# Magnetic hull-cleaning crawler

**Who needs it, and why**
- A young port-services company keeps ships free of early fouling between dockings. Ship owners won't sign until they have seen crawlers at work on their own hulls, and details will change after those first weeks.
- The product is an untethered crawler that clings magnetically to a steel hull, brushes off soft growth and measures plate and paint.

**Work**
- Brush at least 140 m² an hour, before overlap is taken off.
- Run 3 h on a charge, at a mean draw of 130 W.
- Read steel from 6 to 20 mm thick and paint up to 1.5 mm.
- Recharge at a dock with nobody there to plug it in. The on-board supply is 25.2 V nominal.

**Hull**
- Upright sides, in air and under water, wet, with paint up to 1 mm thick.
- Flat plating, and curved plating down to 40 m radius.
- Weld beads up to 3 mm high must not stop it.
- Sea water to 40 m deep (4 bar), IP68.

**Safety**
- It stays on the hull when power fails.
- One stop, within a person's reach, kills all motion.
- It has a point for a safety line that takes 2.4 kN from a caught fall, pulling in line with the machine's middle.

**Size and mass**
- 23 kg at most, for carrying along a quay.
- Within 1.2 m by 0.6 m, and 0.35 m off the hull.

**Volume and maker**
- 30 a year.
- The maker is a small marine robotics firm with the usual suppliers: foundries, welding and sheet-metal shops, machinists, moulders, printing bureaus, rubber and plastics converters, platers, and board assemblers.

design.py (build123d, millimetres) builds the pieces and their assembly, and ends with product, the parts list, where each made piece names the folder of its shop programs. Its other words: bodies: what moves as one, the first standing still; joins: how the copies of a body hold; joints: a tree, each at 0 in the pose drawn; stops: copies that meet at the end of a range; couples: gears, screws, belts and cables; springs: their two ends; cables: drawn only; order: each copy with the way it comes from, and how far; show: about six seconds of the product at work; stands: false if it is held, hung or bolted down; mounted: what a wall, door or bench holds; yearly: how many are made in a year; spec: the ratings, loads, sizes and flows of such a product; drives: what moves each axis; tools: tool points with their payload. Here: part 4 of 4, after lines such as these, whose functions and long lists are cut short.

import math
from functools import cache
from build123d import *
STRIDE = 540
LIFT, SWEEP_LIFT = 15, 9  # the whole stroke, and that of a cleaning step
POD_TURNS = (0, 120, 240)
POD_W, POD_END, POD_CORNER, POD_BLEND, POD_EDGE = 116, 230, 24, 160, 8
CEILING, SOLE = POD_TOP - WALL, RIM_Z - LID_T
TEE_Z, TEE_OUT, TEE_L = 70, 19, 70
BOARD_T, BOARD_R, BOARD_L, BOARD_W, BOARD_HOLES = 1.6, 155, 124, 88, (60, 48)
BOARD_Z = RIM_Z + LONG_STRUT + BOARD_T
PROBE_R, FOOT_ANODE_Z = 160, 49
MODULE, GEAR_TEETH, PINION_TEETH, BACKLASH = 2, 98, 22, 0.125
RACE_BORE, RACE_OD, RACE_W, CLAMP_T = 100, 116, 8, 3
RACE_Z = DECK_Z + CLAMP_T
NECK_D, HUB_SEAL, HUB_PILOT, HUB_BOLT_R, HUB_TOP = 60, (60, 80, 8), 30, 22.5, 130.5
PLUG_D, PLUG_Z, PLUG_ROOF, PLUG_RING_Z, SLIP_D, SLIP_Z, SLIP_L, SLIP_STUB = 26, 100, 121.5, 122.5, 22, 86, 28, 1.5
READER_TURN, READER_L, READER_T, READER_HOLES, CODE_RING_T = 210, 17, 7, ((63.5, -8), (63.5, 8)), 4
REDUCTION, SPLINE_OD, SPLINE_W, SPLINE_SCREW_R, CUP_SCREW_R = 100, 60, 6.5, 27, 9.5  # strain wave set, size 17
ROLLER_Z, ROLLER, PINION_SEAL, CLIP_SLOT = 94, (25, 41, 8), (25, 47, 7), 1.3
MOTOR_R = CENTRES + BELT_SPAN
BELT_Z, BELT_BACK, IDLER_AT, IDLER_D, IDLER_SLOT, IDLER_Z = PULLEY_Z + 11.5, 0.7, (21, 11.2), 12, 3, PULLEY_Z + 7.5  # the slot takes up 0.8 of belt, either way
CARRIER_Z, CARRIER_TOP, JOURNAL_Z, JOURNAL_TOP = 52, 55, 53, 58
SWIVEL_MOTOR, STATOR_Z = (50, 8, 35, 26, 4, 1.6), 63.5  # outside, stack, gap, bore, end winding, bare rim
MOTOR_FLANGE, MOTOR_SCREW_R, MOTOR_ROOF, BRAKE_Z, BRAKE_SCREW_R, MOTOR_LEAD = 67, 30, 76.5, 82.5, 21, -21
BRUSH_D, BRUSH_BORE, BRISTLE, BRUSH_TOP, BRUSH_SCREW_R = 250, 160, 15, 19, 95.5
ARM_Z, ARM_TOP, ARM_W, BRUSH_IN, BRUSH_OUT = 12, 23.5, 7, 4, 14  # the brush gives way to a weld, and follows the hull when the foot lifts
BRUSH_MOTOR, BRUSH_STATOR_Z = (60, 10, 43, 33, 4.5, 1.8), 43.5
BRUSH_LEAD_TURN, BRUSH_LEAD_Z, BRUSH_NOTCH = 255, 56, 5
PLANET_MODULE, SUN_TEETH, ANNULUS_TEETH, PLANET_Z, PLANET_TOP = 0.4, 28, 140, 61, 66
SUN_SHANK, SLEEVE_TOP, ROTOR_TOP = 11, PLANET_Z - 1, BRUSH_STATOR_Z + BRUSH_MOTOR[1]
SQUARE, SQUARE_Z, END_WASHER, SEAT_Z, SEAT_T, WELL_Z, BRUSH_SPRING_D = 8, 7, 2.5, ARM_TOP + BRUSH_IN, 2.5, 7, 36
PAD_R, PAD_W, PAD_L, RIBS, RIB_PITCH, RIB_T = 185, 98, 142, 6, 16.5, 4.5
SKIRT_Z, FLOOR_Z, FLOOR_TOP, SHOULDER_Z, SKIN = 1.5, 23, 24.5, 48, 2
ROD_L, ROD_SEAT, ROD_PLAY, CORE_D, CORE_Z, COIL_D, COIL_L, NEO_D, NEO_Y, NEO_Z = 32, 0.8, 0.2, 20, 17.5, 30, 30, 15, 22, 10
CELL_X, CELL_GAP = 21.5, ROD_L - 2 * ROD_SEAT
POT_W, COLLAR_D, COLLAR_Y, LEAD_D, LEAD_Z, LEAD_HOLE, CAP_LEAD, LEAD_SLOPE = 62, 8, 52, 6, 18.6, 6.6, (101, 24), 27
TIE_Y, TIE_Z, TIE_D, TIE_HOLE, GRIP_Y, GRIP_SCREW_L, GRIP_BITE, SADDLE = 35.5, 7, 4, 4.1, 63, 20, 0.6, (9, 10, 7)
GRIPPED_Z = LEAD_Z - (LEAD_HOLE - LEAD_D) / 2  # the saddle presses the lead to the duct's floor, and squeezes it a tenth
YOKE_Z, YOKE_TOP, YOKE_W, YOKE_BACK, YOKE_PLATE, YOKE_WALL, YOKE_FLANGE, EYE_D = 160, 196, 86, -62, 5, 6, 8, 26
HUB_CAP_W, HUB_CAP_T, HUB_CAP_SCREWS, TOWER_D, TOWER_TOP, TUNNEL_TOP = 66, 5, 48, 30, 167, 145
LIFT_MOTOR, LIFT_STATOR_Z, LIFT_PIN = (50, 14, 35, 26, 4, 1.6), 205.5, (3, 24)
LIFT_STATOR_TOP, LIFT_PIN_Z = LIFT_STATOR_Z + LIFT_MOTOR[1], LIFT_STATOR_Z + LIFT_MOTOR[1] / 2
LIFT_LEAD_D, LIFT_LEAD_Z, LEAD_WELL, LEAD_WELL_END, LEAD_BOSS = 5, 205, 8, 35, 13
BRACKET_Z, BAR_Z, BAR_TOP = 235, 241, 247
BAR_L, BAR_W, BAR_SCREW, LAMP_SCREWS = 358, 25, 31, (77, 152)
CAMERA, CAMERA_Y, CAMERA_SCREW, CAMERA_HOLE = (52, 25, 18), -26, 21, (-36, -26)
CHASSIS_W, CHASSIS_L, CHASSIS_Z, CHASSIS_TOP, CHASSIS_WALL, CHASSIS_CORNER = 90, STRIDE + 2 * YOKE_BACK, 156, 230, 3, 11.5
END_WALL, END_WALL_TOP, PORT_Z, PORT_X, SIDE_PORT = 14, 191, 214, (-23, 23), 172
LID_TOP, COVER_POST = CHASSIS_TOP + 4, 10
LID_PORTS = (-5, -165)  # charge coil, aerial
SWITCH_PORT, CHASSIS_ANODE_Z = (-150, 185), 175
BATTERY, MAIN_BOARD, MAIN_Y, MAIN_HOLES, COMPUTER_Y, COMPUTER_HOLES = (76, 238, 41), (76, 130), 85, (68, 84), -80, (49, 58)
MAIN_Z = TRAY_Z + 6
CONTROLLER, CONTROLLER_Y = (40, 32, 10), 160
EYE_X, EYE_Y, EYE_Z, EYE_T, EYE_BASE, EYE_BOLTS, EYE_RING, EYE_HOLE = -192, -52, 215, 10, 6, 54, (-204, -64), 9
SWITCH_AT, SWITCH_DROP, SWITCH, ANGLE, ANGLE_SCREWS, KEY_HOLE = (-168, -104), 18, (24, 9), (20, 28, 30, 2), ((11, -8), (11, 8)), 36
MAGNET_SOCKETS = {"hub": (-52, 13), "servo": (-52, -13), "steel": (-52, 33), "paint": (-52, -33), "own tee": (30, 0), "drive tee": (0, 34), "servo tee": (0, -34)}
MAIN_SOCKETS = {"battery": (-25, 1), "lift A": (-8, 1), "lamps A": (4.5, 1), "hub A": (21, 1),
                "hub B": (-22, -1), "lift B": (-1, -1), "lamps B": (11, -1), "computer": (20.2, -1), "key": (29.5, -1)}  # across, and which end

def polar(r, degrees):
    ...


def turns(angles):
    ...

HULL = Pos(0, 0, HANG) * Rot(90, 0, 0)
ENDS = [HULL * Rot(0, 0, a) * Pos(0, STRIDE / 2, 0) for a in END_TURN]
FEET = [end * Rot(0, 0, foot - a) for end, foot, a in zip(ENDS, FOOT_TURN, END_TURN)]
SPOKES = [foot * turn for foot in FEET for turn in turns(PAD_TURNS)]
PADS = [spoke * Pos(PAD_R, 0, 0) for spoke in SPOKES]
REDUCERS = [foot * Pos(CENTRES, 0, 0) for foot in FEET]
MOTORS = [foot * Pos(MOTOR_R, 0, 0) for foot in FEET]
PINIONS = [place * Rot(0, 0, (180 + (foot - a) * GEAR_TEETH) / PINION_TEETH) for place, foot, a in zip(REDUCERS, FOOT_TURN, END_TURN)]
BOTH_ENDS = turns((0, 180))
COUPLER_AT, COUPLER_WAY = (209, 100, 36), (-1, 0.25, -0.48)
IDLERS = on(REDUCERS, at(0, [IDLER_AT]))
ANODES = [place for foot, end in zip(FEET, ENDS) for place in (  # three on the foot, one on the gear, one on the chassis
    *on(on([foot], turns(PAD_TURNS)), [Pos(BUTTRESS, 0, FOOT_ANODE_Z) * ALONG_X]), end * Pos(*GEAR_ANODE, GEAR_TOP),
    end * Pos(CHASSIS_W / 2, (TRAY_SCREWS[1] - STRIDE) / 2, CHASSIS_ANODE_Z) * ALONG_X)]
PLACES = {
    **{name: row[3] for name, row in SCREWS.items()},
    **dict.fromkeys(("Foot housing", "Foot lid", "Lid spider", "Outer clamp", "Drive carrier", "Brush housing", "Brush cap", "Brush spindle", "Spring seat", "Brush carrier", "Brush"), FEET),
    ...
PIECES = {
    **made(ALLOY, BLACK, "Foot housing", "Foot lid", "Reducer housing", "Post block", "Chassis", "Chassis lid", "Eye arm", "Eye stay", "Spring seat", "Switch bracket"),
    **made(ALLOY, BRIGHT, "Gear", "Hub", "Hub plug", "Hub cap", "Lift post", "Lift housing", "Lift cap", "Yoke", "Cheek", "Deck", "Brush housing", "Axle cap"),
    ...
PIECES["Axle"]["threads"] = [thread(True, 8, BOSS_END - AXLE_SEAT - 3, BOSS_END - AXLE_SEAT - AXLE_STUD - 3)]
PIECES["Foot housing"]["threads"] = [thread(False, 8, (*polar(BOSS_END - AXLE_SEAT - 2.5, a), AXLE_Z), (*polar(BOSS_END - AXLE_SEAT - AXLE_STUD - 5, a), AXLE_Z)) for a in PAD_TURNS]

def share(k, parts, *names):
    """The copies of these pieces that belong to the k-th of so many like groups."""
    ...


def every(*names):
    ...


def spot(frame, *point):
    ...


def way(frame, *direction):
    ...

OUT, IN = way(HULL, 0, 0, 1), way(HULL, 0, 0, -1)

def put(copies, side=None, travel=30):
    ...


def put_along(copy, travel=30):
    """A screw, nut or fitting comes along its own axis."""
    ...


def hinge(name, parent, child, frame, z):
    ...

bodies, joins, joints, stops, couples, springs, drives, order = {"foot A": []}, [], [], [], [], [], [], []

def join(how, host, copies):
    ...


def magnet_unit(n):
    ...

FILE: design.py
def foot(k):
    def of(*names):
        return share(k, 2, *names)

    def one(name):
        return of(name)[0]

    def rings(bearing, which=0):
        return [of(f"{bearing} bearing {ring}")[which] for ring in ("outer", "inner")]

    side = "AB"[k]
    shell, hub, pinion, wave, rotor, idler, sun, spindle, brush, screw, swivel, lift = (
        f"{name} {side}" for name in ("foot", "hub", "pinion", "wave generator", "swivel rotor", "idler", "brush rotor", "brush spindle", "brush", "lift screw", "swivel", "lift"))
    bodies[shell] = of("Foot housing", "Foot lid", "Lid spider", "Ring strut", "Foot cord", "Foot lid screw", "Hub seal", "Hub bearing outer", "Hub bearing balls", "Outer clamp", "Short strut", "Long strut",
                       "Encoder reader", "Reader screw", "Slip ring rotor", "Reducer housing", "Reducer O ring", "Pinion seal", "Pinion bearing outer", "Bore clip", "Circular spline",
                       "Spline screw", "Drive carrier", "Carrier screw", "Input bearing outer", "Motor bearing outer", "Motor housing", "Motor screw", "Swivel stator",
                       "Swivel windings", "Brake", "Brake screw", "Belt", "Brush housing", "Brush housing screw", "Brush O ring", "Spindle seal", "Spindle bearing outer",
                       "Brush stator", "Brush windings", "Brush cap", "Brush cap screw", "Magnet board", "Servo drive", "Lead tee", "Lead coupler", "Steel probe", "Paint probe",
                       "Foot port ring", "Foot port nut", "Axle", "Axle cap", "Axle screw", "Pad spring", "Idler sleeve", "Idler screw", "Idler nut", "Annulus",
                       "Tail bearing outer") + of("Anode")[:3] + of("Anode screw")[:3]
    bodies[hub] = of("Hub", "Hub bearing inner", "Inner clamp", "Encoder ring", "Hub clamp screw", "Slip ring", "Hub plug", "Hub port ring", "Elbow ring", "Hub elbow", "Gear", "Gear dowel", "Gear bolt",
                     "Hub cap", "Hub cap screw", "Lift nut", "Lift nut screw", "Post block", "Block screw", "Lift post", "Post washer", "Post screw") + [of("Anode")[3], of("Anode screw")[3]]
    bodies[pinion] = of("Pinion shaft", "Pinion", "Pinion key", "Pinion washer", "Pinion screw", "Pinion bearing inner", "Shaft clip", "Flexspline", "Cup screw", "Pilot bearing outer")
    bodies[wave] = of("Input shaft", "Wave generator", "Wave set screw", "Wave clip", "Input pulley", "Input set screw", "Input bearing inner", "Pilot bearing inner")
    bodies[rotor] = of("Motor shaft", "Swivel rotor", "Brake disc", "Motor pulley", "Motor set screw", "Motor bearing inner")
    bodies[idler] = of("Idler roller")
    bodies[sun] = of("Rotor sleeve", "Brush rotor", "Sun gear", "Sleeve bearing outer")
    bodies[spindle] = of("Brush spindle", "Planet carrier", "Spindle bearing inner", "Sleeve bearing inner", "Tail bearing inner", "Spring seat", "Brush dog", "Brush spring",
                         "Spindle washer", "Spindle screw")
    bodies[brush] = of("Brush carrier", "Brush", "Brush insert", "Brush screw")
    bodies[screw] = of("Lift spindle", "Lift hub", "Lift pin", "Lift rotor", "Lift bearing inner")

    sense = (-1, 1)[k]  # foot A grips, so the chain of links runs up through A and down through B
    joints.extend([
        hinge(swivel, *(hub, shell)[::sense], FEET[k], RACE_Z),
        {"name": lift, "type": "slide", **dict(zip(("on", "moves"), ("body", hub)[::sense])), "at": spot(ENDS[k], 0, 0, YOKE_Z), "axis": (IN, OUT)[k], "range": [0, LIFT]}][::-sense])
    joints.extend([
        hinge(pinion, shell, pinion, REDUCERS[k], ROLLER_Z), hinge(wave, shell, wave, REDUCERS[k], JOURNAL_Z), hinge(rotor, shell, rotor, MOTORS[k], STATOR_Z),
        hinge(spindle, shell, spindle, FEET[k], BRUSH_STATOR_Z), hinge(sun, spindle, sun, FEET[k], ROTOR_TOP), hinge(screw, "body", screw, ENDS[k], LIFT_PIN_Z),
        hinge(idler, shell, idler, IDLERS[k], BELT_Z),
        {"name": f"{brush} float", "type": "slide", "on": spindle, "moves": brush, "at": spot(FEET[k], 0, 0, BRUSH_TOP), "axis": IN, "range": [-BRUSH_IN, BRUSH_OUT], "holds_by": "load"}])
    stops.extend([
        {"joint": lift, "at": 0, "between": [one("Post washer"), one("Lift bush")]}, {"joint": lift, "at": LIFT, "between": [one("Post block"), of("Lift bush")[2]]},
        {"joint": f"{brush} float", "at": -BRUSH_IN, "between": of("Brush carrier", "Spring seat")},
        {"joint": f"{brush} float", "at": BRUSH_OUT, "between": of("Brush carrier", "Spindle washer")}])
    couples.extend([
        {"follows": pinion, "drive": swivel, "ratio": sense * GEAR_TEETH / PINION_TEETH, "between": of("Pinion", "Gear")},
        {"follows": wave, "drive": pinion, "ratio": -REDUCTION, "between": of("Wave generator", "Flexspline"), "unit": True},
        {"follows": rotor, "drive": wave, "between": of("Motor pulley", "Input pulley"), "belt": one("Belt")},
        {"follows": idler, "drive": wave, "between": of("Idler roller", "Input pulley"), "belt": one("Belt"), "crossed": True},  # it runs on the belt's back
        {"follows": sun, "drive": spindle, "ratio": ANNULUS_TEETH / SUN_TEETH, "between": of("Sun gear", "Planet carrier"), "unit": True},  # on the spindle; one turn more in the foot
        {"follows": screw, "drive": lift, "ratio": -180, "between": of("Lift spindle", "Lift nut"), "unit": True}])
    springs.append({"copy": one("Brush spring"), "from": [spindle, spot(FEET[k], 0, 0, SEAT_Z)], "to": [brush, spot(FEET[k], 0, 0, WELL_Z)]})
    drives.extend([
        {"joint": swivel, "by": of("Swivel stator", "Swivel rotor"), "rated": 95, "peak": 125, "speed": 25, "brake": True},  # 0.25 N m x 594 x 0.65
        {"joint": lift, "by": of("Lift stator", "Lift rotor"), "rated": 430, "peak": 1300, "speed": 20},  # 0.42 and 1.2 N m, less the seal, at 0.87 N mm a newton; the screw locks itself
        {"joint": spindle, "by": of("Brush stator", "Brush rotor"), "rated": 2.7, "peak": 5.5, "speed": 720}])  # 0.5 N m x 6 x 0.9

    join("press", one("Foot housing"), of("Hub seal"))
    join("press", one("Hub"), of("Gear dowel"))
    join("press", one("Reducer housing"), of("Pinion seal"))
    join("press", one("Pinion shaft"), of("Pinion bearing inner"))
    join("press", one("Input shaft"), of("Pilot bearing inner", "Input bearing inner"))
    join("press", one("Motor shaft"), of("Motor bearing inner"))
    join("press", one("Brush housing"), of("Spindle seal"))
    join("press", one("Brush spindle"), of("Spindle bearing inner", "Sleeve bearing inner", "Tail bearing inner"))
    join("press", one("Rotor sleeve"), of("Sun gear"))
    join("press", one("Lift housing"), of("Lift seal"))
    join("press", one("Lift spindle"), of("Lift bearing inner"))
    join("press", one("Lift hub"), of("Lift pin"))
    join("press", one("Spring seat"), of("Brush dog"))  # self-clinching, with a head and an undercut
    join("press", one("Yoke"), of("Lift bush"))
    for block, pillar in zip(of("Post block"), of("Lift post")):
        join("press", block, [pillar])
    for host, part in (("Motor housing", "Swivel stator"), ("Motor shaft", "Swivel rotor"), ("Brush housing", "Brush stator"), ("Rotor sleeve", "Brush rotor"),
                       ("Brush spindle", "Spring seat"), ("Brush spindle", "Planet carrier"), ("Brush cap", "Annulus"), ("Pinion shaft", "Flexspline"), ("Foot lid", "Lid spider"),
                       ("Hub plug", "Slip ring"), ("Lift housing", "Lift stator"), ("Lift housing", "Lead potting"), ("Lift hub", "Lift rotor"), ("Lift hub", "Lift spindle")):
        join("glue", one(host), of(part))
    for host, *bearing in (("Pinion shaft", "Pilot"), ("Drive carrier", "Input"), ("Drive carrier", "Motor"), ("Motor housing", "Motor", 1), ("Brush housing", "Spindle"),
                           ("Brush cap", "Tail"), ("Rotor sleeve", "Sleeve"), ("Rotor sleeve", "Sleeve", 1), ("Reducer housing", "Pinion"), ("Lift housing", "Lift"),
                           ("Lift cap", "Lift", 1)):  # a retaining compound that lets go under a puller
        join("glue", one(host), rings(*bearing)[:1])

    for n in range(3 * k, 3 * k + 3):
        magnet_unit(n)
    radial = [(n, way(SPOKES[n], 1, 0, 0)) for n in range(3 * k, 3 * k + 3)]
    order.extend([
        {"group": hub, "steps": [
            put(of("Hub")), put(of("Hub bearing outer", "Hub bearing inner", "Hub bearing balls"), IN),
            *(put(of(name), IN, 45) for name in ("Inner clamp", "Encoder ring", "Hub clamp screw"))]},
        {"group": f"plug {side}", "steps": [put(of("Hub plug")), put(of("Elbow ring"), OUT), put(of("Hub elbow"), OUT), put(of("Slip ring", "Slip ring rotor"), IN), put(of("Hub port ring"), IN, 45)]},
        {"group": f"reducer {side}", "steps": [
            put(of("Reducer housing")), put(rings("Pinion"), OUT), put(of("Bore clip"), OUT), put(of("Pinion shaft"), IN, 70), put(of("Shaft clip"), OUT, 35),
            put(of("Pinion seal"), OUT), *(put(of(name), IN, 45) for name in ("Flexspline", "Cup screw", "Circular spline", "Spline screw")),
            put(of("Reducer O ring"), OUT, 45)]},
        {"group": f"stator {side}", "steps": [put(of("Motor housing")), put(of("Swivel stator", "Swivel windings"), IN)]},
        {"group": rotor, "steps": [put(of("Motor shaft")), put(of("Swivel rotor"), OUT, 40), put(rings("Motor"), IN), put(rings("Motor", 1), OUT)]},
        {"group": wave, "steps": [
            put(of("Input shaft")), put(rings("Input"), IN), put(of("Wave generator"), OUT, 40), put(of("Wave clip"), OUT), *map(put_along, of("Wave set screw")), put(rings("Pilot"), OUT)]},
        {"group": f"belt {side}", "steps": [put(of("Input pulley")), put(of("Belt"), IN), put(of("Motor pulley"), IN)]},
        {"group": f"drive {side}", "steps": [
            put(of("Drive carrier")), put(of("Idler sleeve", "Idler roller"), IN), put(of("Idler screw"), IN), put(of("Idler nut"), OUT),
            put(f"@{wave}", OUT, 40), put(f"@{rotor}", OUT, 40), put(f"@stator {side}", OUT, 50), put(of("Motor screw"), IN),
            put(of("Brake", "Brake disc"), OUT), put(of("Brake screw"), OUT), put(f"@belt {side}", IN), *(put_along(copy, 10) for copy in of("Input set screw", "Motor set screw"))]},
        {"group": sun, "steps": [put(of("Rotor sleeve")), put(of("Sun gear"), OUT), put(of("Brush rotor"), IN)]},
        {"group": spindle, "steps": [
            put(of("Brush spindle")), put(rings("Spindle"), IN, 45), put(rings("Sleeve"), OUT, 40), put(rings("Sleeve", 1), OUT, 40), put(f"@{sun}", OUT, 40),
            put(of("Planet carrier"), OUT), put(rings("Tail"), OUT)]},
        {"group": f"annulus {side}", "steps": [put(of("Brush cap")), put(of("Annulus"), IN)]},
        {"group": screw, "steps": [
            put(of("Lift spindle")), put(of("Lift hub"), OUT), put_along(one("Lift pin")), put(of("Lift rotor"), OUT), put(rings("Lift"), IN, 50), put(rings("Lift", 1), OUT)]},
        {"group": f"lift cap {side}", "steps": [put(of("Lift cap")), put(of("Lift O ring"), IN)]},
        {"group": f"lift motor {side}", "steps": [
            put(of("Lift housing")), put(of("Lift stator", "Lift windings"), OUT, 40), {"put": of("Lead potting"), "in_place": "poured"}, put(f"@{screw}", OUT, 75),
            put(of("Lift seal"), IN, 40), put(f"@lift cap {side}", OUT)]},
        {"group": f"yoke {side}", "steps": [put(of("Yoke")), *map(put_along, of("Lift bush")), put(f"@lift motor {side}", OUT, 60), put(of("Lift motor screw"), OUT, 45)]},
        {"group": f"sole {side}", "steps": [put(of("Foot lid")), put(of("Lid spider"), OUT)]},
        {"group": f"driver {side}", "steps": [put(of("Spring seat")), put(of("Brush dog"), OUT)]},
        {"group": f"lid {side}", "steps": [
            put(of("Brush housing")), put(of("Brush stator", "Brush windings"), OUT), put(f"@{spindle}", OUT, 65), put(f"@annulus {side}", OUT), put(of("Brush cap screw"), OUT),
            put(of("Spindle seal"), IN, 40), put(of("Brush O ring"), IN, 40), put(f"@sole {side}", IN, 40), put(of("Brush housing screw"), IN, 40), put(of("Foot port ring")[3:], IN),
            put(of("Steel probe", "Paint probe"), IN), put(of("Foot port nut")[3:], OUT)]},
        {"group": brush, "steps": [put(of("Brush carrier")), *(put(of(name), IN) for name in ("Brush insert", "Brush", "Brush screw"))]},
        *({"group": f"post {side}{i + 1}", "steps": [put(of("Post block")[i]), put(of("Lift post")[i], IN, 75)]} for i in range(2)),
        {"group": shell, "steps": [
            put(of("Foot housing")), put(of("Hub seal"), OUT), *(put_along(copy, 15) for copy in of("Foot port ring")[:3] + of("Lead tee") + of("Foot port nut")[:3]),
            put(f"@{hub}", IN, 105), put(of("Outer clamp"), IN, 50), put(of("Encoder reader"), IN, 50), put(of("Reader screw"), IN, 50), put(f"@reducer {side}", IN, 105),
            put(f"@drive {side}", IN, 70), put(of("Carrier screw"), IN, 60), put(of("Magnet board", "Servo drive"), IN, 60), put(of("Ring strut", "Short strut", "Long strut"), IN, 70),
            put_along(one("Pinion key"), 10), *(put(of(name), OUT, 45) for name in ("Pinion", "Pinion washer", "Pinion screw", "Gear dowel", "Gear", "Gear bolt")),
            put(f"@plug {side}", OUT, 55), *(put(of(name), OUT, 45) for name in ("Hub cap", "Hub cap screw", "Lift nut", "Lift nut screw")),
            put(of("Foot cord"), IN), put(f"@lid {side}", IN, 50), put(of("Foot lid screw"), IN), put(f"@driver {side}", IN), put(of("Brush spring"), IN), put(f"@{brush}", IN),
            put(of("Spindle washer"), IN), put(of("Spindle screw"), IN), *map(put_along, of("Anode")[:4] + of("Anode screw")[:4]),
            put(f"@post {side}1", OUT), put(f"@post {side}2", OUT), put(of("Block screw"), OUT),
            *(put(what, outward, 150) for n, outward in radial for what in (f"Axle-{n + 1}", f"@pad {side}{n % 3 + 1}", f"Axle cap-{n + 1}", f"Axle screw-{n + 1}")),
            *(put(f"Pad spring-{2 * n + i + 1}", way(SPOKES[n], 0.2, 2 * i - 1, 0), 25) for n, _ in radial for i in range(2))]}])


def body_end(k):
    def of(*names):
        return share(k, 2, *names)

    outboard = way(ENDS[k], 0, 1, 0)
    return [*(put(what, outboard, 90) for what in (of("Yoke dowel"), f"@yoke {'AB'[k]}", of("Yoke bolt"))), put_along(of("Anode")[4]), put_along(of("Anode screw")[4]),
            put(f"@foot {'AB'[k]}", IN, 50), put(of("Post washer"), OUT), put(of("Post screw"), OUT),
            *(put(copy, OUT, 70) for copy in of("Cheek")), *(put_along(copy, 14) for copy in of("Cheek screw")), put(of("Deck"), OUT, 60), *map(put_along, of("Deck screw")),
            put(of("Deck grommet"), OUT), put(f"@bar {'AB'[k]}", OUT, 60), put(of("Bar screw"), OUT), put(of("Camera"), OUT, 60), put(of("Camera screw"), OUT),
            put(of("Handle"), OUT, 60), put(of("Handle screw"), OUT, 90)]


for index, letter in enumerate("AB"):
    foot(index)
    order.append({"group": f"bar {letter}", "steps": [put(share(index, 2, "Cross bar")), put(share(index, 2, "Lamp"), IN), put(share(index, 2, "Lamp screw"), IN)]})
moving = {copy for copies in bodies.values() for copy in copies}
bodies["body"] = [copy for copy in every(*PLACES) if copy not in moving]
join("press", "Chassis-1", every("Yoke dowel"))
join("press", "Tray-1", every("Board post"))  # self-clinching
join("glue", "Battery-1", every("Battery pad"))
join("glue", "Chassis-1", every("Float", "Lift controller"))
order += [
    {"group": "tray", "steps": [put("Tray-1"), put(every("Board post"), IN)]},
    put("Chassis-1"), put(every("Battery", "Lift controller"), OUT, 80), put(every("Battery pad"), OUT, 40), put("@tray", OUT, 40), put(every("Tray screw"), OUT, 40),
    put(every("Main board", "Computer"), OUT, 40), put(every("Board screw"), OUT, 40),
    *(put_along(copy, 15) for copy in every("Chassis port ring", "Lift gland", "Penetrator", "Chassis elbow", "Vent plug", "Depth sensor", "Chassis port nut")),
    *body_end(0), *body_end(1),
    {"group": "chassis lid", "steps": [put("Chassis lid-1"), put(every("Lid port ring"), OUT), put(every("Charge pickup", "Aerial"), OUT), put(every("Lid port nut"), IN)]},
    put("Chassis cord-1", OUT, 70), put("@chassis lid", OUT, 70), put(every("Chassis lid screw", "Cover post"), OUT),
    {"group": "eye arm", "steps": [put("Eye arm-1"), put("Switch bracket-1", IN), put(every("Switch screw"), IN), put_along("Key switch-1"), put_along("Switch nut-1")]},
    put("@eye arm", [-1, 0, 0]), put(every("Arm bolt"), OUT), put("Eye stay-1", [-1, 0, 0]), *map(put_along, every("Stay bolt")),
    put("Float-1", [-1, 0, 0]), put("Float-2", [1, 0, 0]),
    put("Cover-1", OUT, 140), put(every("Cover screw"), OUT), *(put(every(name), [-1, 0, 0]) for name in ("Eye spacer", "Safety eye", "Eye screw", "Stop key")),
    put(every("Lead coupler"), IN, 45)]  # they are moulded over the leads' splices


def laid(body, frame, d, *corners):
    """Points and headings of a cable that goes round its corners at three diameters' radius and a little more."""
    points = [Vector(c) for c in corners]
    heads = [(b - a).normalized() for a, b in zip(points, points[1:])]
    marks = [(points[0], heads[0])]
    for corner, before, after in zip(points[1:], heads, heads[1:]):
        leg = 3.1 * d * math.tan(math.radians(before.get_angle(after)) / 2)
        marks += [(corner - before * leg, before), (corner + after * leg, after)]
    return led(body, frame, *marks, (points[-1], heads[-1]))


def led(body, frame, *marks):
    return [[body, spot(frame, *point), way(frame, *heading)] for point, heading in marks]


def cable(d, colour, through):
    cables.append({"d": d, "finish": f"{colour} plastic", "through": through})


def wire(body, frame, d, colour, *corners):
    cable(d, colour, laid(body, frame, d, *corners))


def in_pod(n, *points):
    return [Vector(point).rotate(Axis.Z, POD_TURNS[n]) for point in points]


def round_hub(r, z, *angles):
    return [(*polar(r, a), z) for a in angles]


def foot_cables(k):
    shell, plug_z = f"foot {'AB'[k]}", BOARD_Z - BOARD_T - 10

    def socket(name, lane, rise=0):
        x, y = MAGNET_SOCKETS[name]
        return in_pod(1, (BOARD_R + x, -y, plug_z + rise), (BOARD_R + x, -y, lane))

    def terminal(y, lane):
        return in_pod(2, (BOARD_R - 44, y, plug_z), (BOARD_R - 44, y, lane))

    def to_tee(n, y, lane):
        return in_pod(n, (95, y, lane), (150, y, lane), (185, y, TEE_Z), (POD_END - 16.5, y, TEE_Z), (POD_END - 16.5, 0, TEE_Z), (POD_END, 0, TEE_Z))

    for d, colour, corners in (
            (2.4, "red", [*socket("hub", 58), *in_pod(1, (82, -13, 58), (60, -9, 67.5), (42, -6, 67.5), (28, -4, 77)), (0, 0, 77), (0, 0, SLIP_Z - SLIP_STUB)]),
            (4, "red", [*socket("servo", 56), *round_hub(80, 56, 155, 180, 205), *terminal(-16, 56)[::-1]]),
            (4, "orange", [*socket("own tee", 44), *in_pod(1, (POD_END - 18, 0, 44), (POD_END - 18, 0, TEE_Z), (POD_END, 0, TEE_Z))]),
            (4, "orange", [*socket("drive tee", 48), *in_pod(1, (95, -44, 48)), *round_hub(81, 48, 75, 45), *to_tee(0, 46, 48)]),
            (4, "orange", [*socket("servo tee", 48), *in_pod(1, (95, 44, 48)), *round_hub(81, 48, 165, 195), *to_tee(2, -46, 48)]),
            (2.5, "grey", [*socket("steel", 48, 4), *in_pod(1, (115, 0, 48), (PROBE_R, 0, 48), (PROBE_R, 0, SOLE))]),
            (2.5, "grey", [*socket("paint", 41, 4), *round_hub(75, 41, 155, 180, 205), *in_pod(2, (110, 0, 48), (PROBE_R, 0, 48), (PROBE_R, 0, SOLE))]),
            (4, "blue", [*terminal(4, BRUSH_LEAD_Z), *(point for r in (80, BRUSH_MOTOR[0] / 2 - BRUSH_MOTOR[5]) for point in round_hub(r, BRUSH_LEAD_Z, BRUSH_LEAD_TURN))]),
            (2, "grey", [*terminal(-27, 63), *in_pod(2, (90, -30, 63)), *round_hub(76, 70, READER_TURN), *round_hub(RACE_BORE / 2 + 0.3 + READER_L, 70, READER_TURN)]),
            (4, "blue", [*terminal(16, 46), *round_hub(80, 46, 275, 300, 325), (100, -47, 38), (MOTOR_R, -47, 38), (MOTOR_R, MOTOR_LEAD, 38), (MOTOR_R, MOTOR_LEAD, STATOR_Z - 6.5)]),
            (2.5, "white", [*terminal(27, 58), *round_hub(80, 58, 280, 300, 320), (100, -47, 58), (130, -47, 58), (165, -47, 89), (MOTOR_R, -47, 89), (MOTOR_R, -24, 89)])):
        wire(shell, FEET[k], d, colour, *corners)
    wire(f"hub {'AB'[k]}", ENDS[k], 5, "red", (0, 0, SLIP_Z + SLIP_L), (0, 0, HUB_TOP))
    for n, turn in enumerate(turns(POD_TURNS)):
        for s in (1, -1):
            pad = (n + min(s, 0)) % 3
            sleeve, along = (Vector(x, s * y, z) for x, y, z in (COUPLER_AT, COUPLER_WAY))
            cable(LEAD_D, ("black", "#2fae4a")[k], [
                *led(shell, FEET[k] * turn, ((POD_END + TEE_OUT, s * TEE_L / 2, TEE_Z), (0, s, 0)), ((239, s * 84, 55), (-0.55, s * 0.75, -0.4)),
                     *((sleeve + along.normalized() * end, along) for end in (-8, 8))),
                *led(f"pad {'AB'[k]}{pad + 1}", PADS[3 * k + pad], ((0, -s * CAP_LEAD[0], CAP_LEAD[1]), (0, *polar(s, -s * LEAD_SLOPE))),
                     *(((0, -s * y, z), (0, s, 0)) for y, z in ((PAD_L / 2 + 1, GRIPPED_Z), (GRIP_Y - 4, GRIPPED_Z), (COLLAR_Y, LEAD_Z), (TIE_Y, LEAD_Z))))])


def coil_links(n):
    """Inside the potting, the two cores of each end's lead go to one coil."""
    over, lane = FLOOR_Z - 1.5, POT_W / 2 - 2.5
    flank = math.sqrt((COIL_D / 2) ** 2 - (over - CORE_Z) ** 2)
    for end in BOTH_ENDS:
        for x in (CELL_X - 5, CELL_X + 5):
            wire(f"pad {'AB'[n // 3]}{n % 3 + 1}", PADS[n] * end, 0.8, "#b87333", (0, TIE_Y, LEAD_Z), (0, lane, over), (x, lane, over), (x, flank, over))


def end_cables(k):
    nose, (camera_x, lamp_x) = YOKE_BACK + 14, PORT_X
    loop = ((((-6, 70, 146), (0.05, 1, 0.4)), ((32, 116, 178), (1, 0.1, 0.55)), ((64, 85, 208), (0.1, -1, 0.35))),
            (((16, 64, 143), (0.8, 1, 0.35)), ((56, 100, 175), (0.25, 0.1, 1)), ((56, 64, 211), (0, -1, 0.2))))[k]
    cable(7, ("black", "#d22f3c")[k], [*led(f"hub {'AB'[k]}", ENDS[k], *(((0, y, HUB_TOP + 7), (0, 1, 0)) for y in (24, HUB_CAP_W / 2))),
                                       *led("body", ENDS[k], *loop, ((56, 10, PORT_Z - 6), (0, -1, 0)), ((CHASSIS_W / 2 + 7, SIDE_PORT - STRIDE / 2 + 24, PORT_Z), (0, -1, 0)))])
    outlet = CONTROLLER_Y + 8 - STRIDE / 2
    wire("body", ENDS[k], LIFT_LEAD_D, "black", (0, -LIFT_MOTOR[0] / 2, LIFT_LEAD_Z), (0, outlet, LIFT_LEAD_Z), (0, outlet, CHASSIS_Z + CHASSIS_WALL + CONTROLLER[2]))
    lens_y, lens_z = ((CAMERA_Y, BAR_Z + 11), (0, BAR_TOP + 9))[k]
    wire("body", ENDS[k], 3, "black", (-CAMERA[0] / 2, lens_y, lens_z), *[(CAMERA_HOLE[0], lens_y, lens_z)] * k, (*CAMERA_HOLE, lens_z), (*CAMERA_HOLE, PORT_Z),
         (camera_x, nose + 10, PORT_Z), (camera_x, nose, PORT_Z))
    for s in (1, -1):
        wire("body", ENDS[k], 3, "black", (s * (LAMP_SCREWS[0] - 6), 0, BAR_Z - 3.5), (s * 60, 0, BAR_Z - 3.5), (s * 60, -31, 222), (lamp_x + 2 * s, -31, 222), (lamp_x + 2 * s, nose, PORT_Z + 2))


def chassis_cables():
    wall, side, deck, high = CHASSIS_L / 2, CHASSIS_W / 2, MAIN_Z + BOARD_T + 3, 222

    def socket(name, out=10):
        x, end = MAIN_SOCKETS[name]
        return [(x, MAIN_Y + end * (MAIN_BOARD[1] / 2 + y), deck) for y in (0, out)]

    def computer(x, end):
        return [(x, COMPUTER_Y + end * y, deck) for y in (41, 58)]

    def controller(end, z):
        return [(MAIN_SOCKETS["lift A"][0], end * (CONTROLLER_Y + 3), height) for height in (z, CHASSIS_Z + CHASSIS_WALL + CONTROLLER[2])]

    def port(n, end):
        return [(end * PORT_X[n], end * y, PORT_Z) for y in (wall - 15, wall)]

    for d, colour, corners in (
            (4, "red", [*socket("battery", 20), *((MAIN_SOCKETS["battery"][0], y, 182) for y in (170, BATTERY[1] / 2))]),
            (4, "red", [*socket("hub A", 22), (side, SIDE_PORT, PORT_Z)]),
            (4, "red", [*socket("hub B", 20), (-35, -30, PORT_Z), (-35, -125, PORT_Z), (-24, -150, PORT_Z), (-24, -SIDE_PORT, PORT_Z), (-side, -SIDE_PORT, PORT_Z)]),
            (4, "blue", [socket("lift A")[0], *controller(1, deck)]),
            (4, "blue", [*socket("lift B"), (-8, -8, 216), (-8, -28, high - 1), *controller(-1, high - 1)]),
            (2.5, "white", [*socket("lamps A", 20), *port(1, 1)]),
            (2.5, "white", [*socket("lamps B"), (12, -20, high + 3), (-14, -130, high + 3), (-14, -165, high), *port(1, -1)]),
            (3, "black", [*computer(-20, 1), (-39.5, 10, high), (-39.5, 140, high), (-30, 165, high), *port(0, 1)]),
            (3, "black", [*computer(12, -1), *port(0, -1)]),
            (3, "yellow", [socket("computer")[0], computer(MAIN_SOCKETS["computer"][0], 1)[0]]),
            (2, "grey", [*computer(19, -1), (29, -SIDE_PORT, PORT_Z), (side, -SIDE_PORT, PORT_Z)]),
            (2, "black", [computer(0, -1)[0], (0, LID_PORTS[1], deck), (0, LID_PORTS[1], LID_TOP)]),
            (3, "yellow", [*socket("key"), (35, -20, high), (35, SWITCH_PORT[0], high), (35, *SWITCH_PORT), (-side, *SWITCH_PORT)]),
            (3, "yellow", [(-side - 14, *SWITCH_PORT), (-85, *SWITCH_PORT), *((SWITCH_AT[0] + x, SWITCH_AT[1], EYE_Z - SWITCH_DROP) for x in (30, 8.5))]),
            (3, "red", [(0, LID_PORTS[0], LID_TOP), (0, LID_PORTS[0], CHASSIS_Z + CHASSIS_WALL + BATTERY[2])])):
        wire("body", HULL, d, colour, *corners)


# Rails
#   25.2 V, 15 A fuse: battery to main board. The charge pickup feeds the battery's own charge port with 29.4 V, 3.4 A.
#   25.2 V key rail, 0.75 A resettable fuse: through the magnetic key switch (the stop, yellow 3) to the converters and the relay's coil.
#     With the key out nothing draws on the battery: every motor is dead, the brakes close, and the magnets stay as they are.
#   25.2 V drive rail, 14 A at most: behind the main board's 16 A relay, which also needs a watchdog output. It feeds both lift controllers, the lamps
#     (0.75 A resettable fuse) and, by hub cable, elbows and slip ring (all 15 A, with the CAN pair), each foot's magnet board (red flat 2.4) and servo drive.
#   5 V 2 A and 3.3 V 1 A: converters on the main board, for computer, cameras and logic. Each magnet board makes its own 5 V and 3.3 V, 1 A.
# Loads, their drivers and their cables
#   swivel motor, 7 A peak, and Hall sensors: servo drive axis 1, blue 4; its brake, 0.3 A: the drive's brake output, white 2.5
#   swivel encoder: the drive's SSI input, grey 2;  brush motor, 9 A peak, and Hall sensors: servo drive axis 2, blue 4
#   six magnet coils a foot, one after another while the motors stand, chopped at 13 A for 40 ms (from 21 V up): half bridges of the magnet board,
#     orange 4 to each tee, then the 6 mm leads
#   steel and paint probes: magnet board inputs, grey 2.5
#   lift motors, 12.5 A peak (7 A from the rail), and Hall sensors: lift controllers, black 5, which have supply and CAN by blue 4
#   lamps: main board switches, white 2.5, then black 3
#   cameras (USB, black 3), depth sensor (I2C, grey 2), aerial (coax 2): computer, which has 5 V and a serial line by yellow 3
cables = []
for index in range(2):
    foot_cables(index)
    end_cables(index)
chassis_cables()
for index in range(len(PADS)):
    coil_links(index)

product = {
    "name": "Two-footed magnetic hull cleaning crawler",
    "yearly": 30,
    "pieces": PIECES, "bodies": bodies, "joins": joins, "joints": joints, "stops": stops, "couples": couples, "springs": springs, "drives": drives,
    "tools": [{"on": "Brush-2", "at": spot(FEET[1], 0, 0, 0), "payload_kg": 0}],  # it carries nothing but its brushes and probes
    "cables": cables,
    "order": order,
    "show": [{"move": {"lift A": LIFT - SWEEP_LIFT, "lift B": LIFT, "brush B float": SWEEP_LIFT}, "seconds": 0.8},
             {"move": {"swivel A": 180, "swivel B": -180, "brush spindle A": -2160, "brush spindle B": -5040}, "seconds": 7.2, "steady": True},
             {"move": {"lift A": 0, "lift B": 0, "brush B float": 0}, "seconds": 0.8}],
    "stands": False,
    "mounted": share(0, 2, "Friction pad"),  # the magnets of either foot hold it on the hull
    "spec": {"size": [None, None, 1000], "grams": 23000, "volts": 25.2, "watts": 130, "ip": 68, "run_hours": 3,  # tight to 4 bar from outside
             "loads": [{"joint": "swivel A", "newton_metres": 72},  # the body held out level on an upright hull
                       {"on": "Safety eye-1", "newtons": 2400, "way": way(HULL, *EYE_RING, 120)}]},  # a fall of one stride, caught within 70 by a line through its middle
}
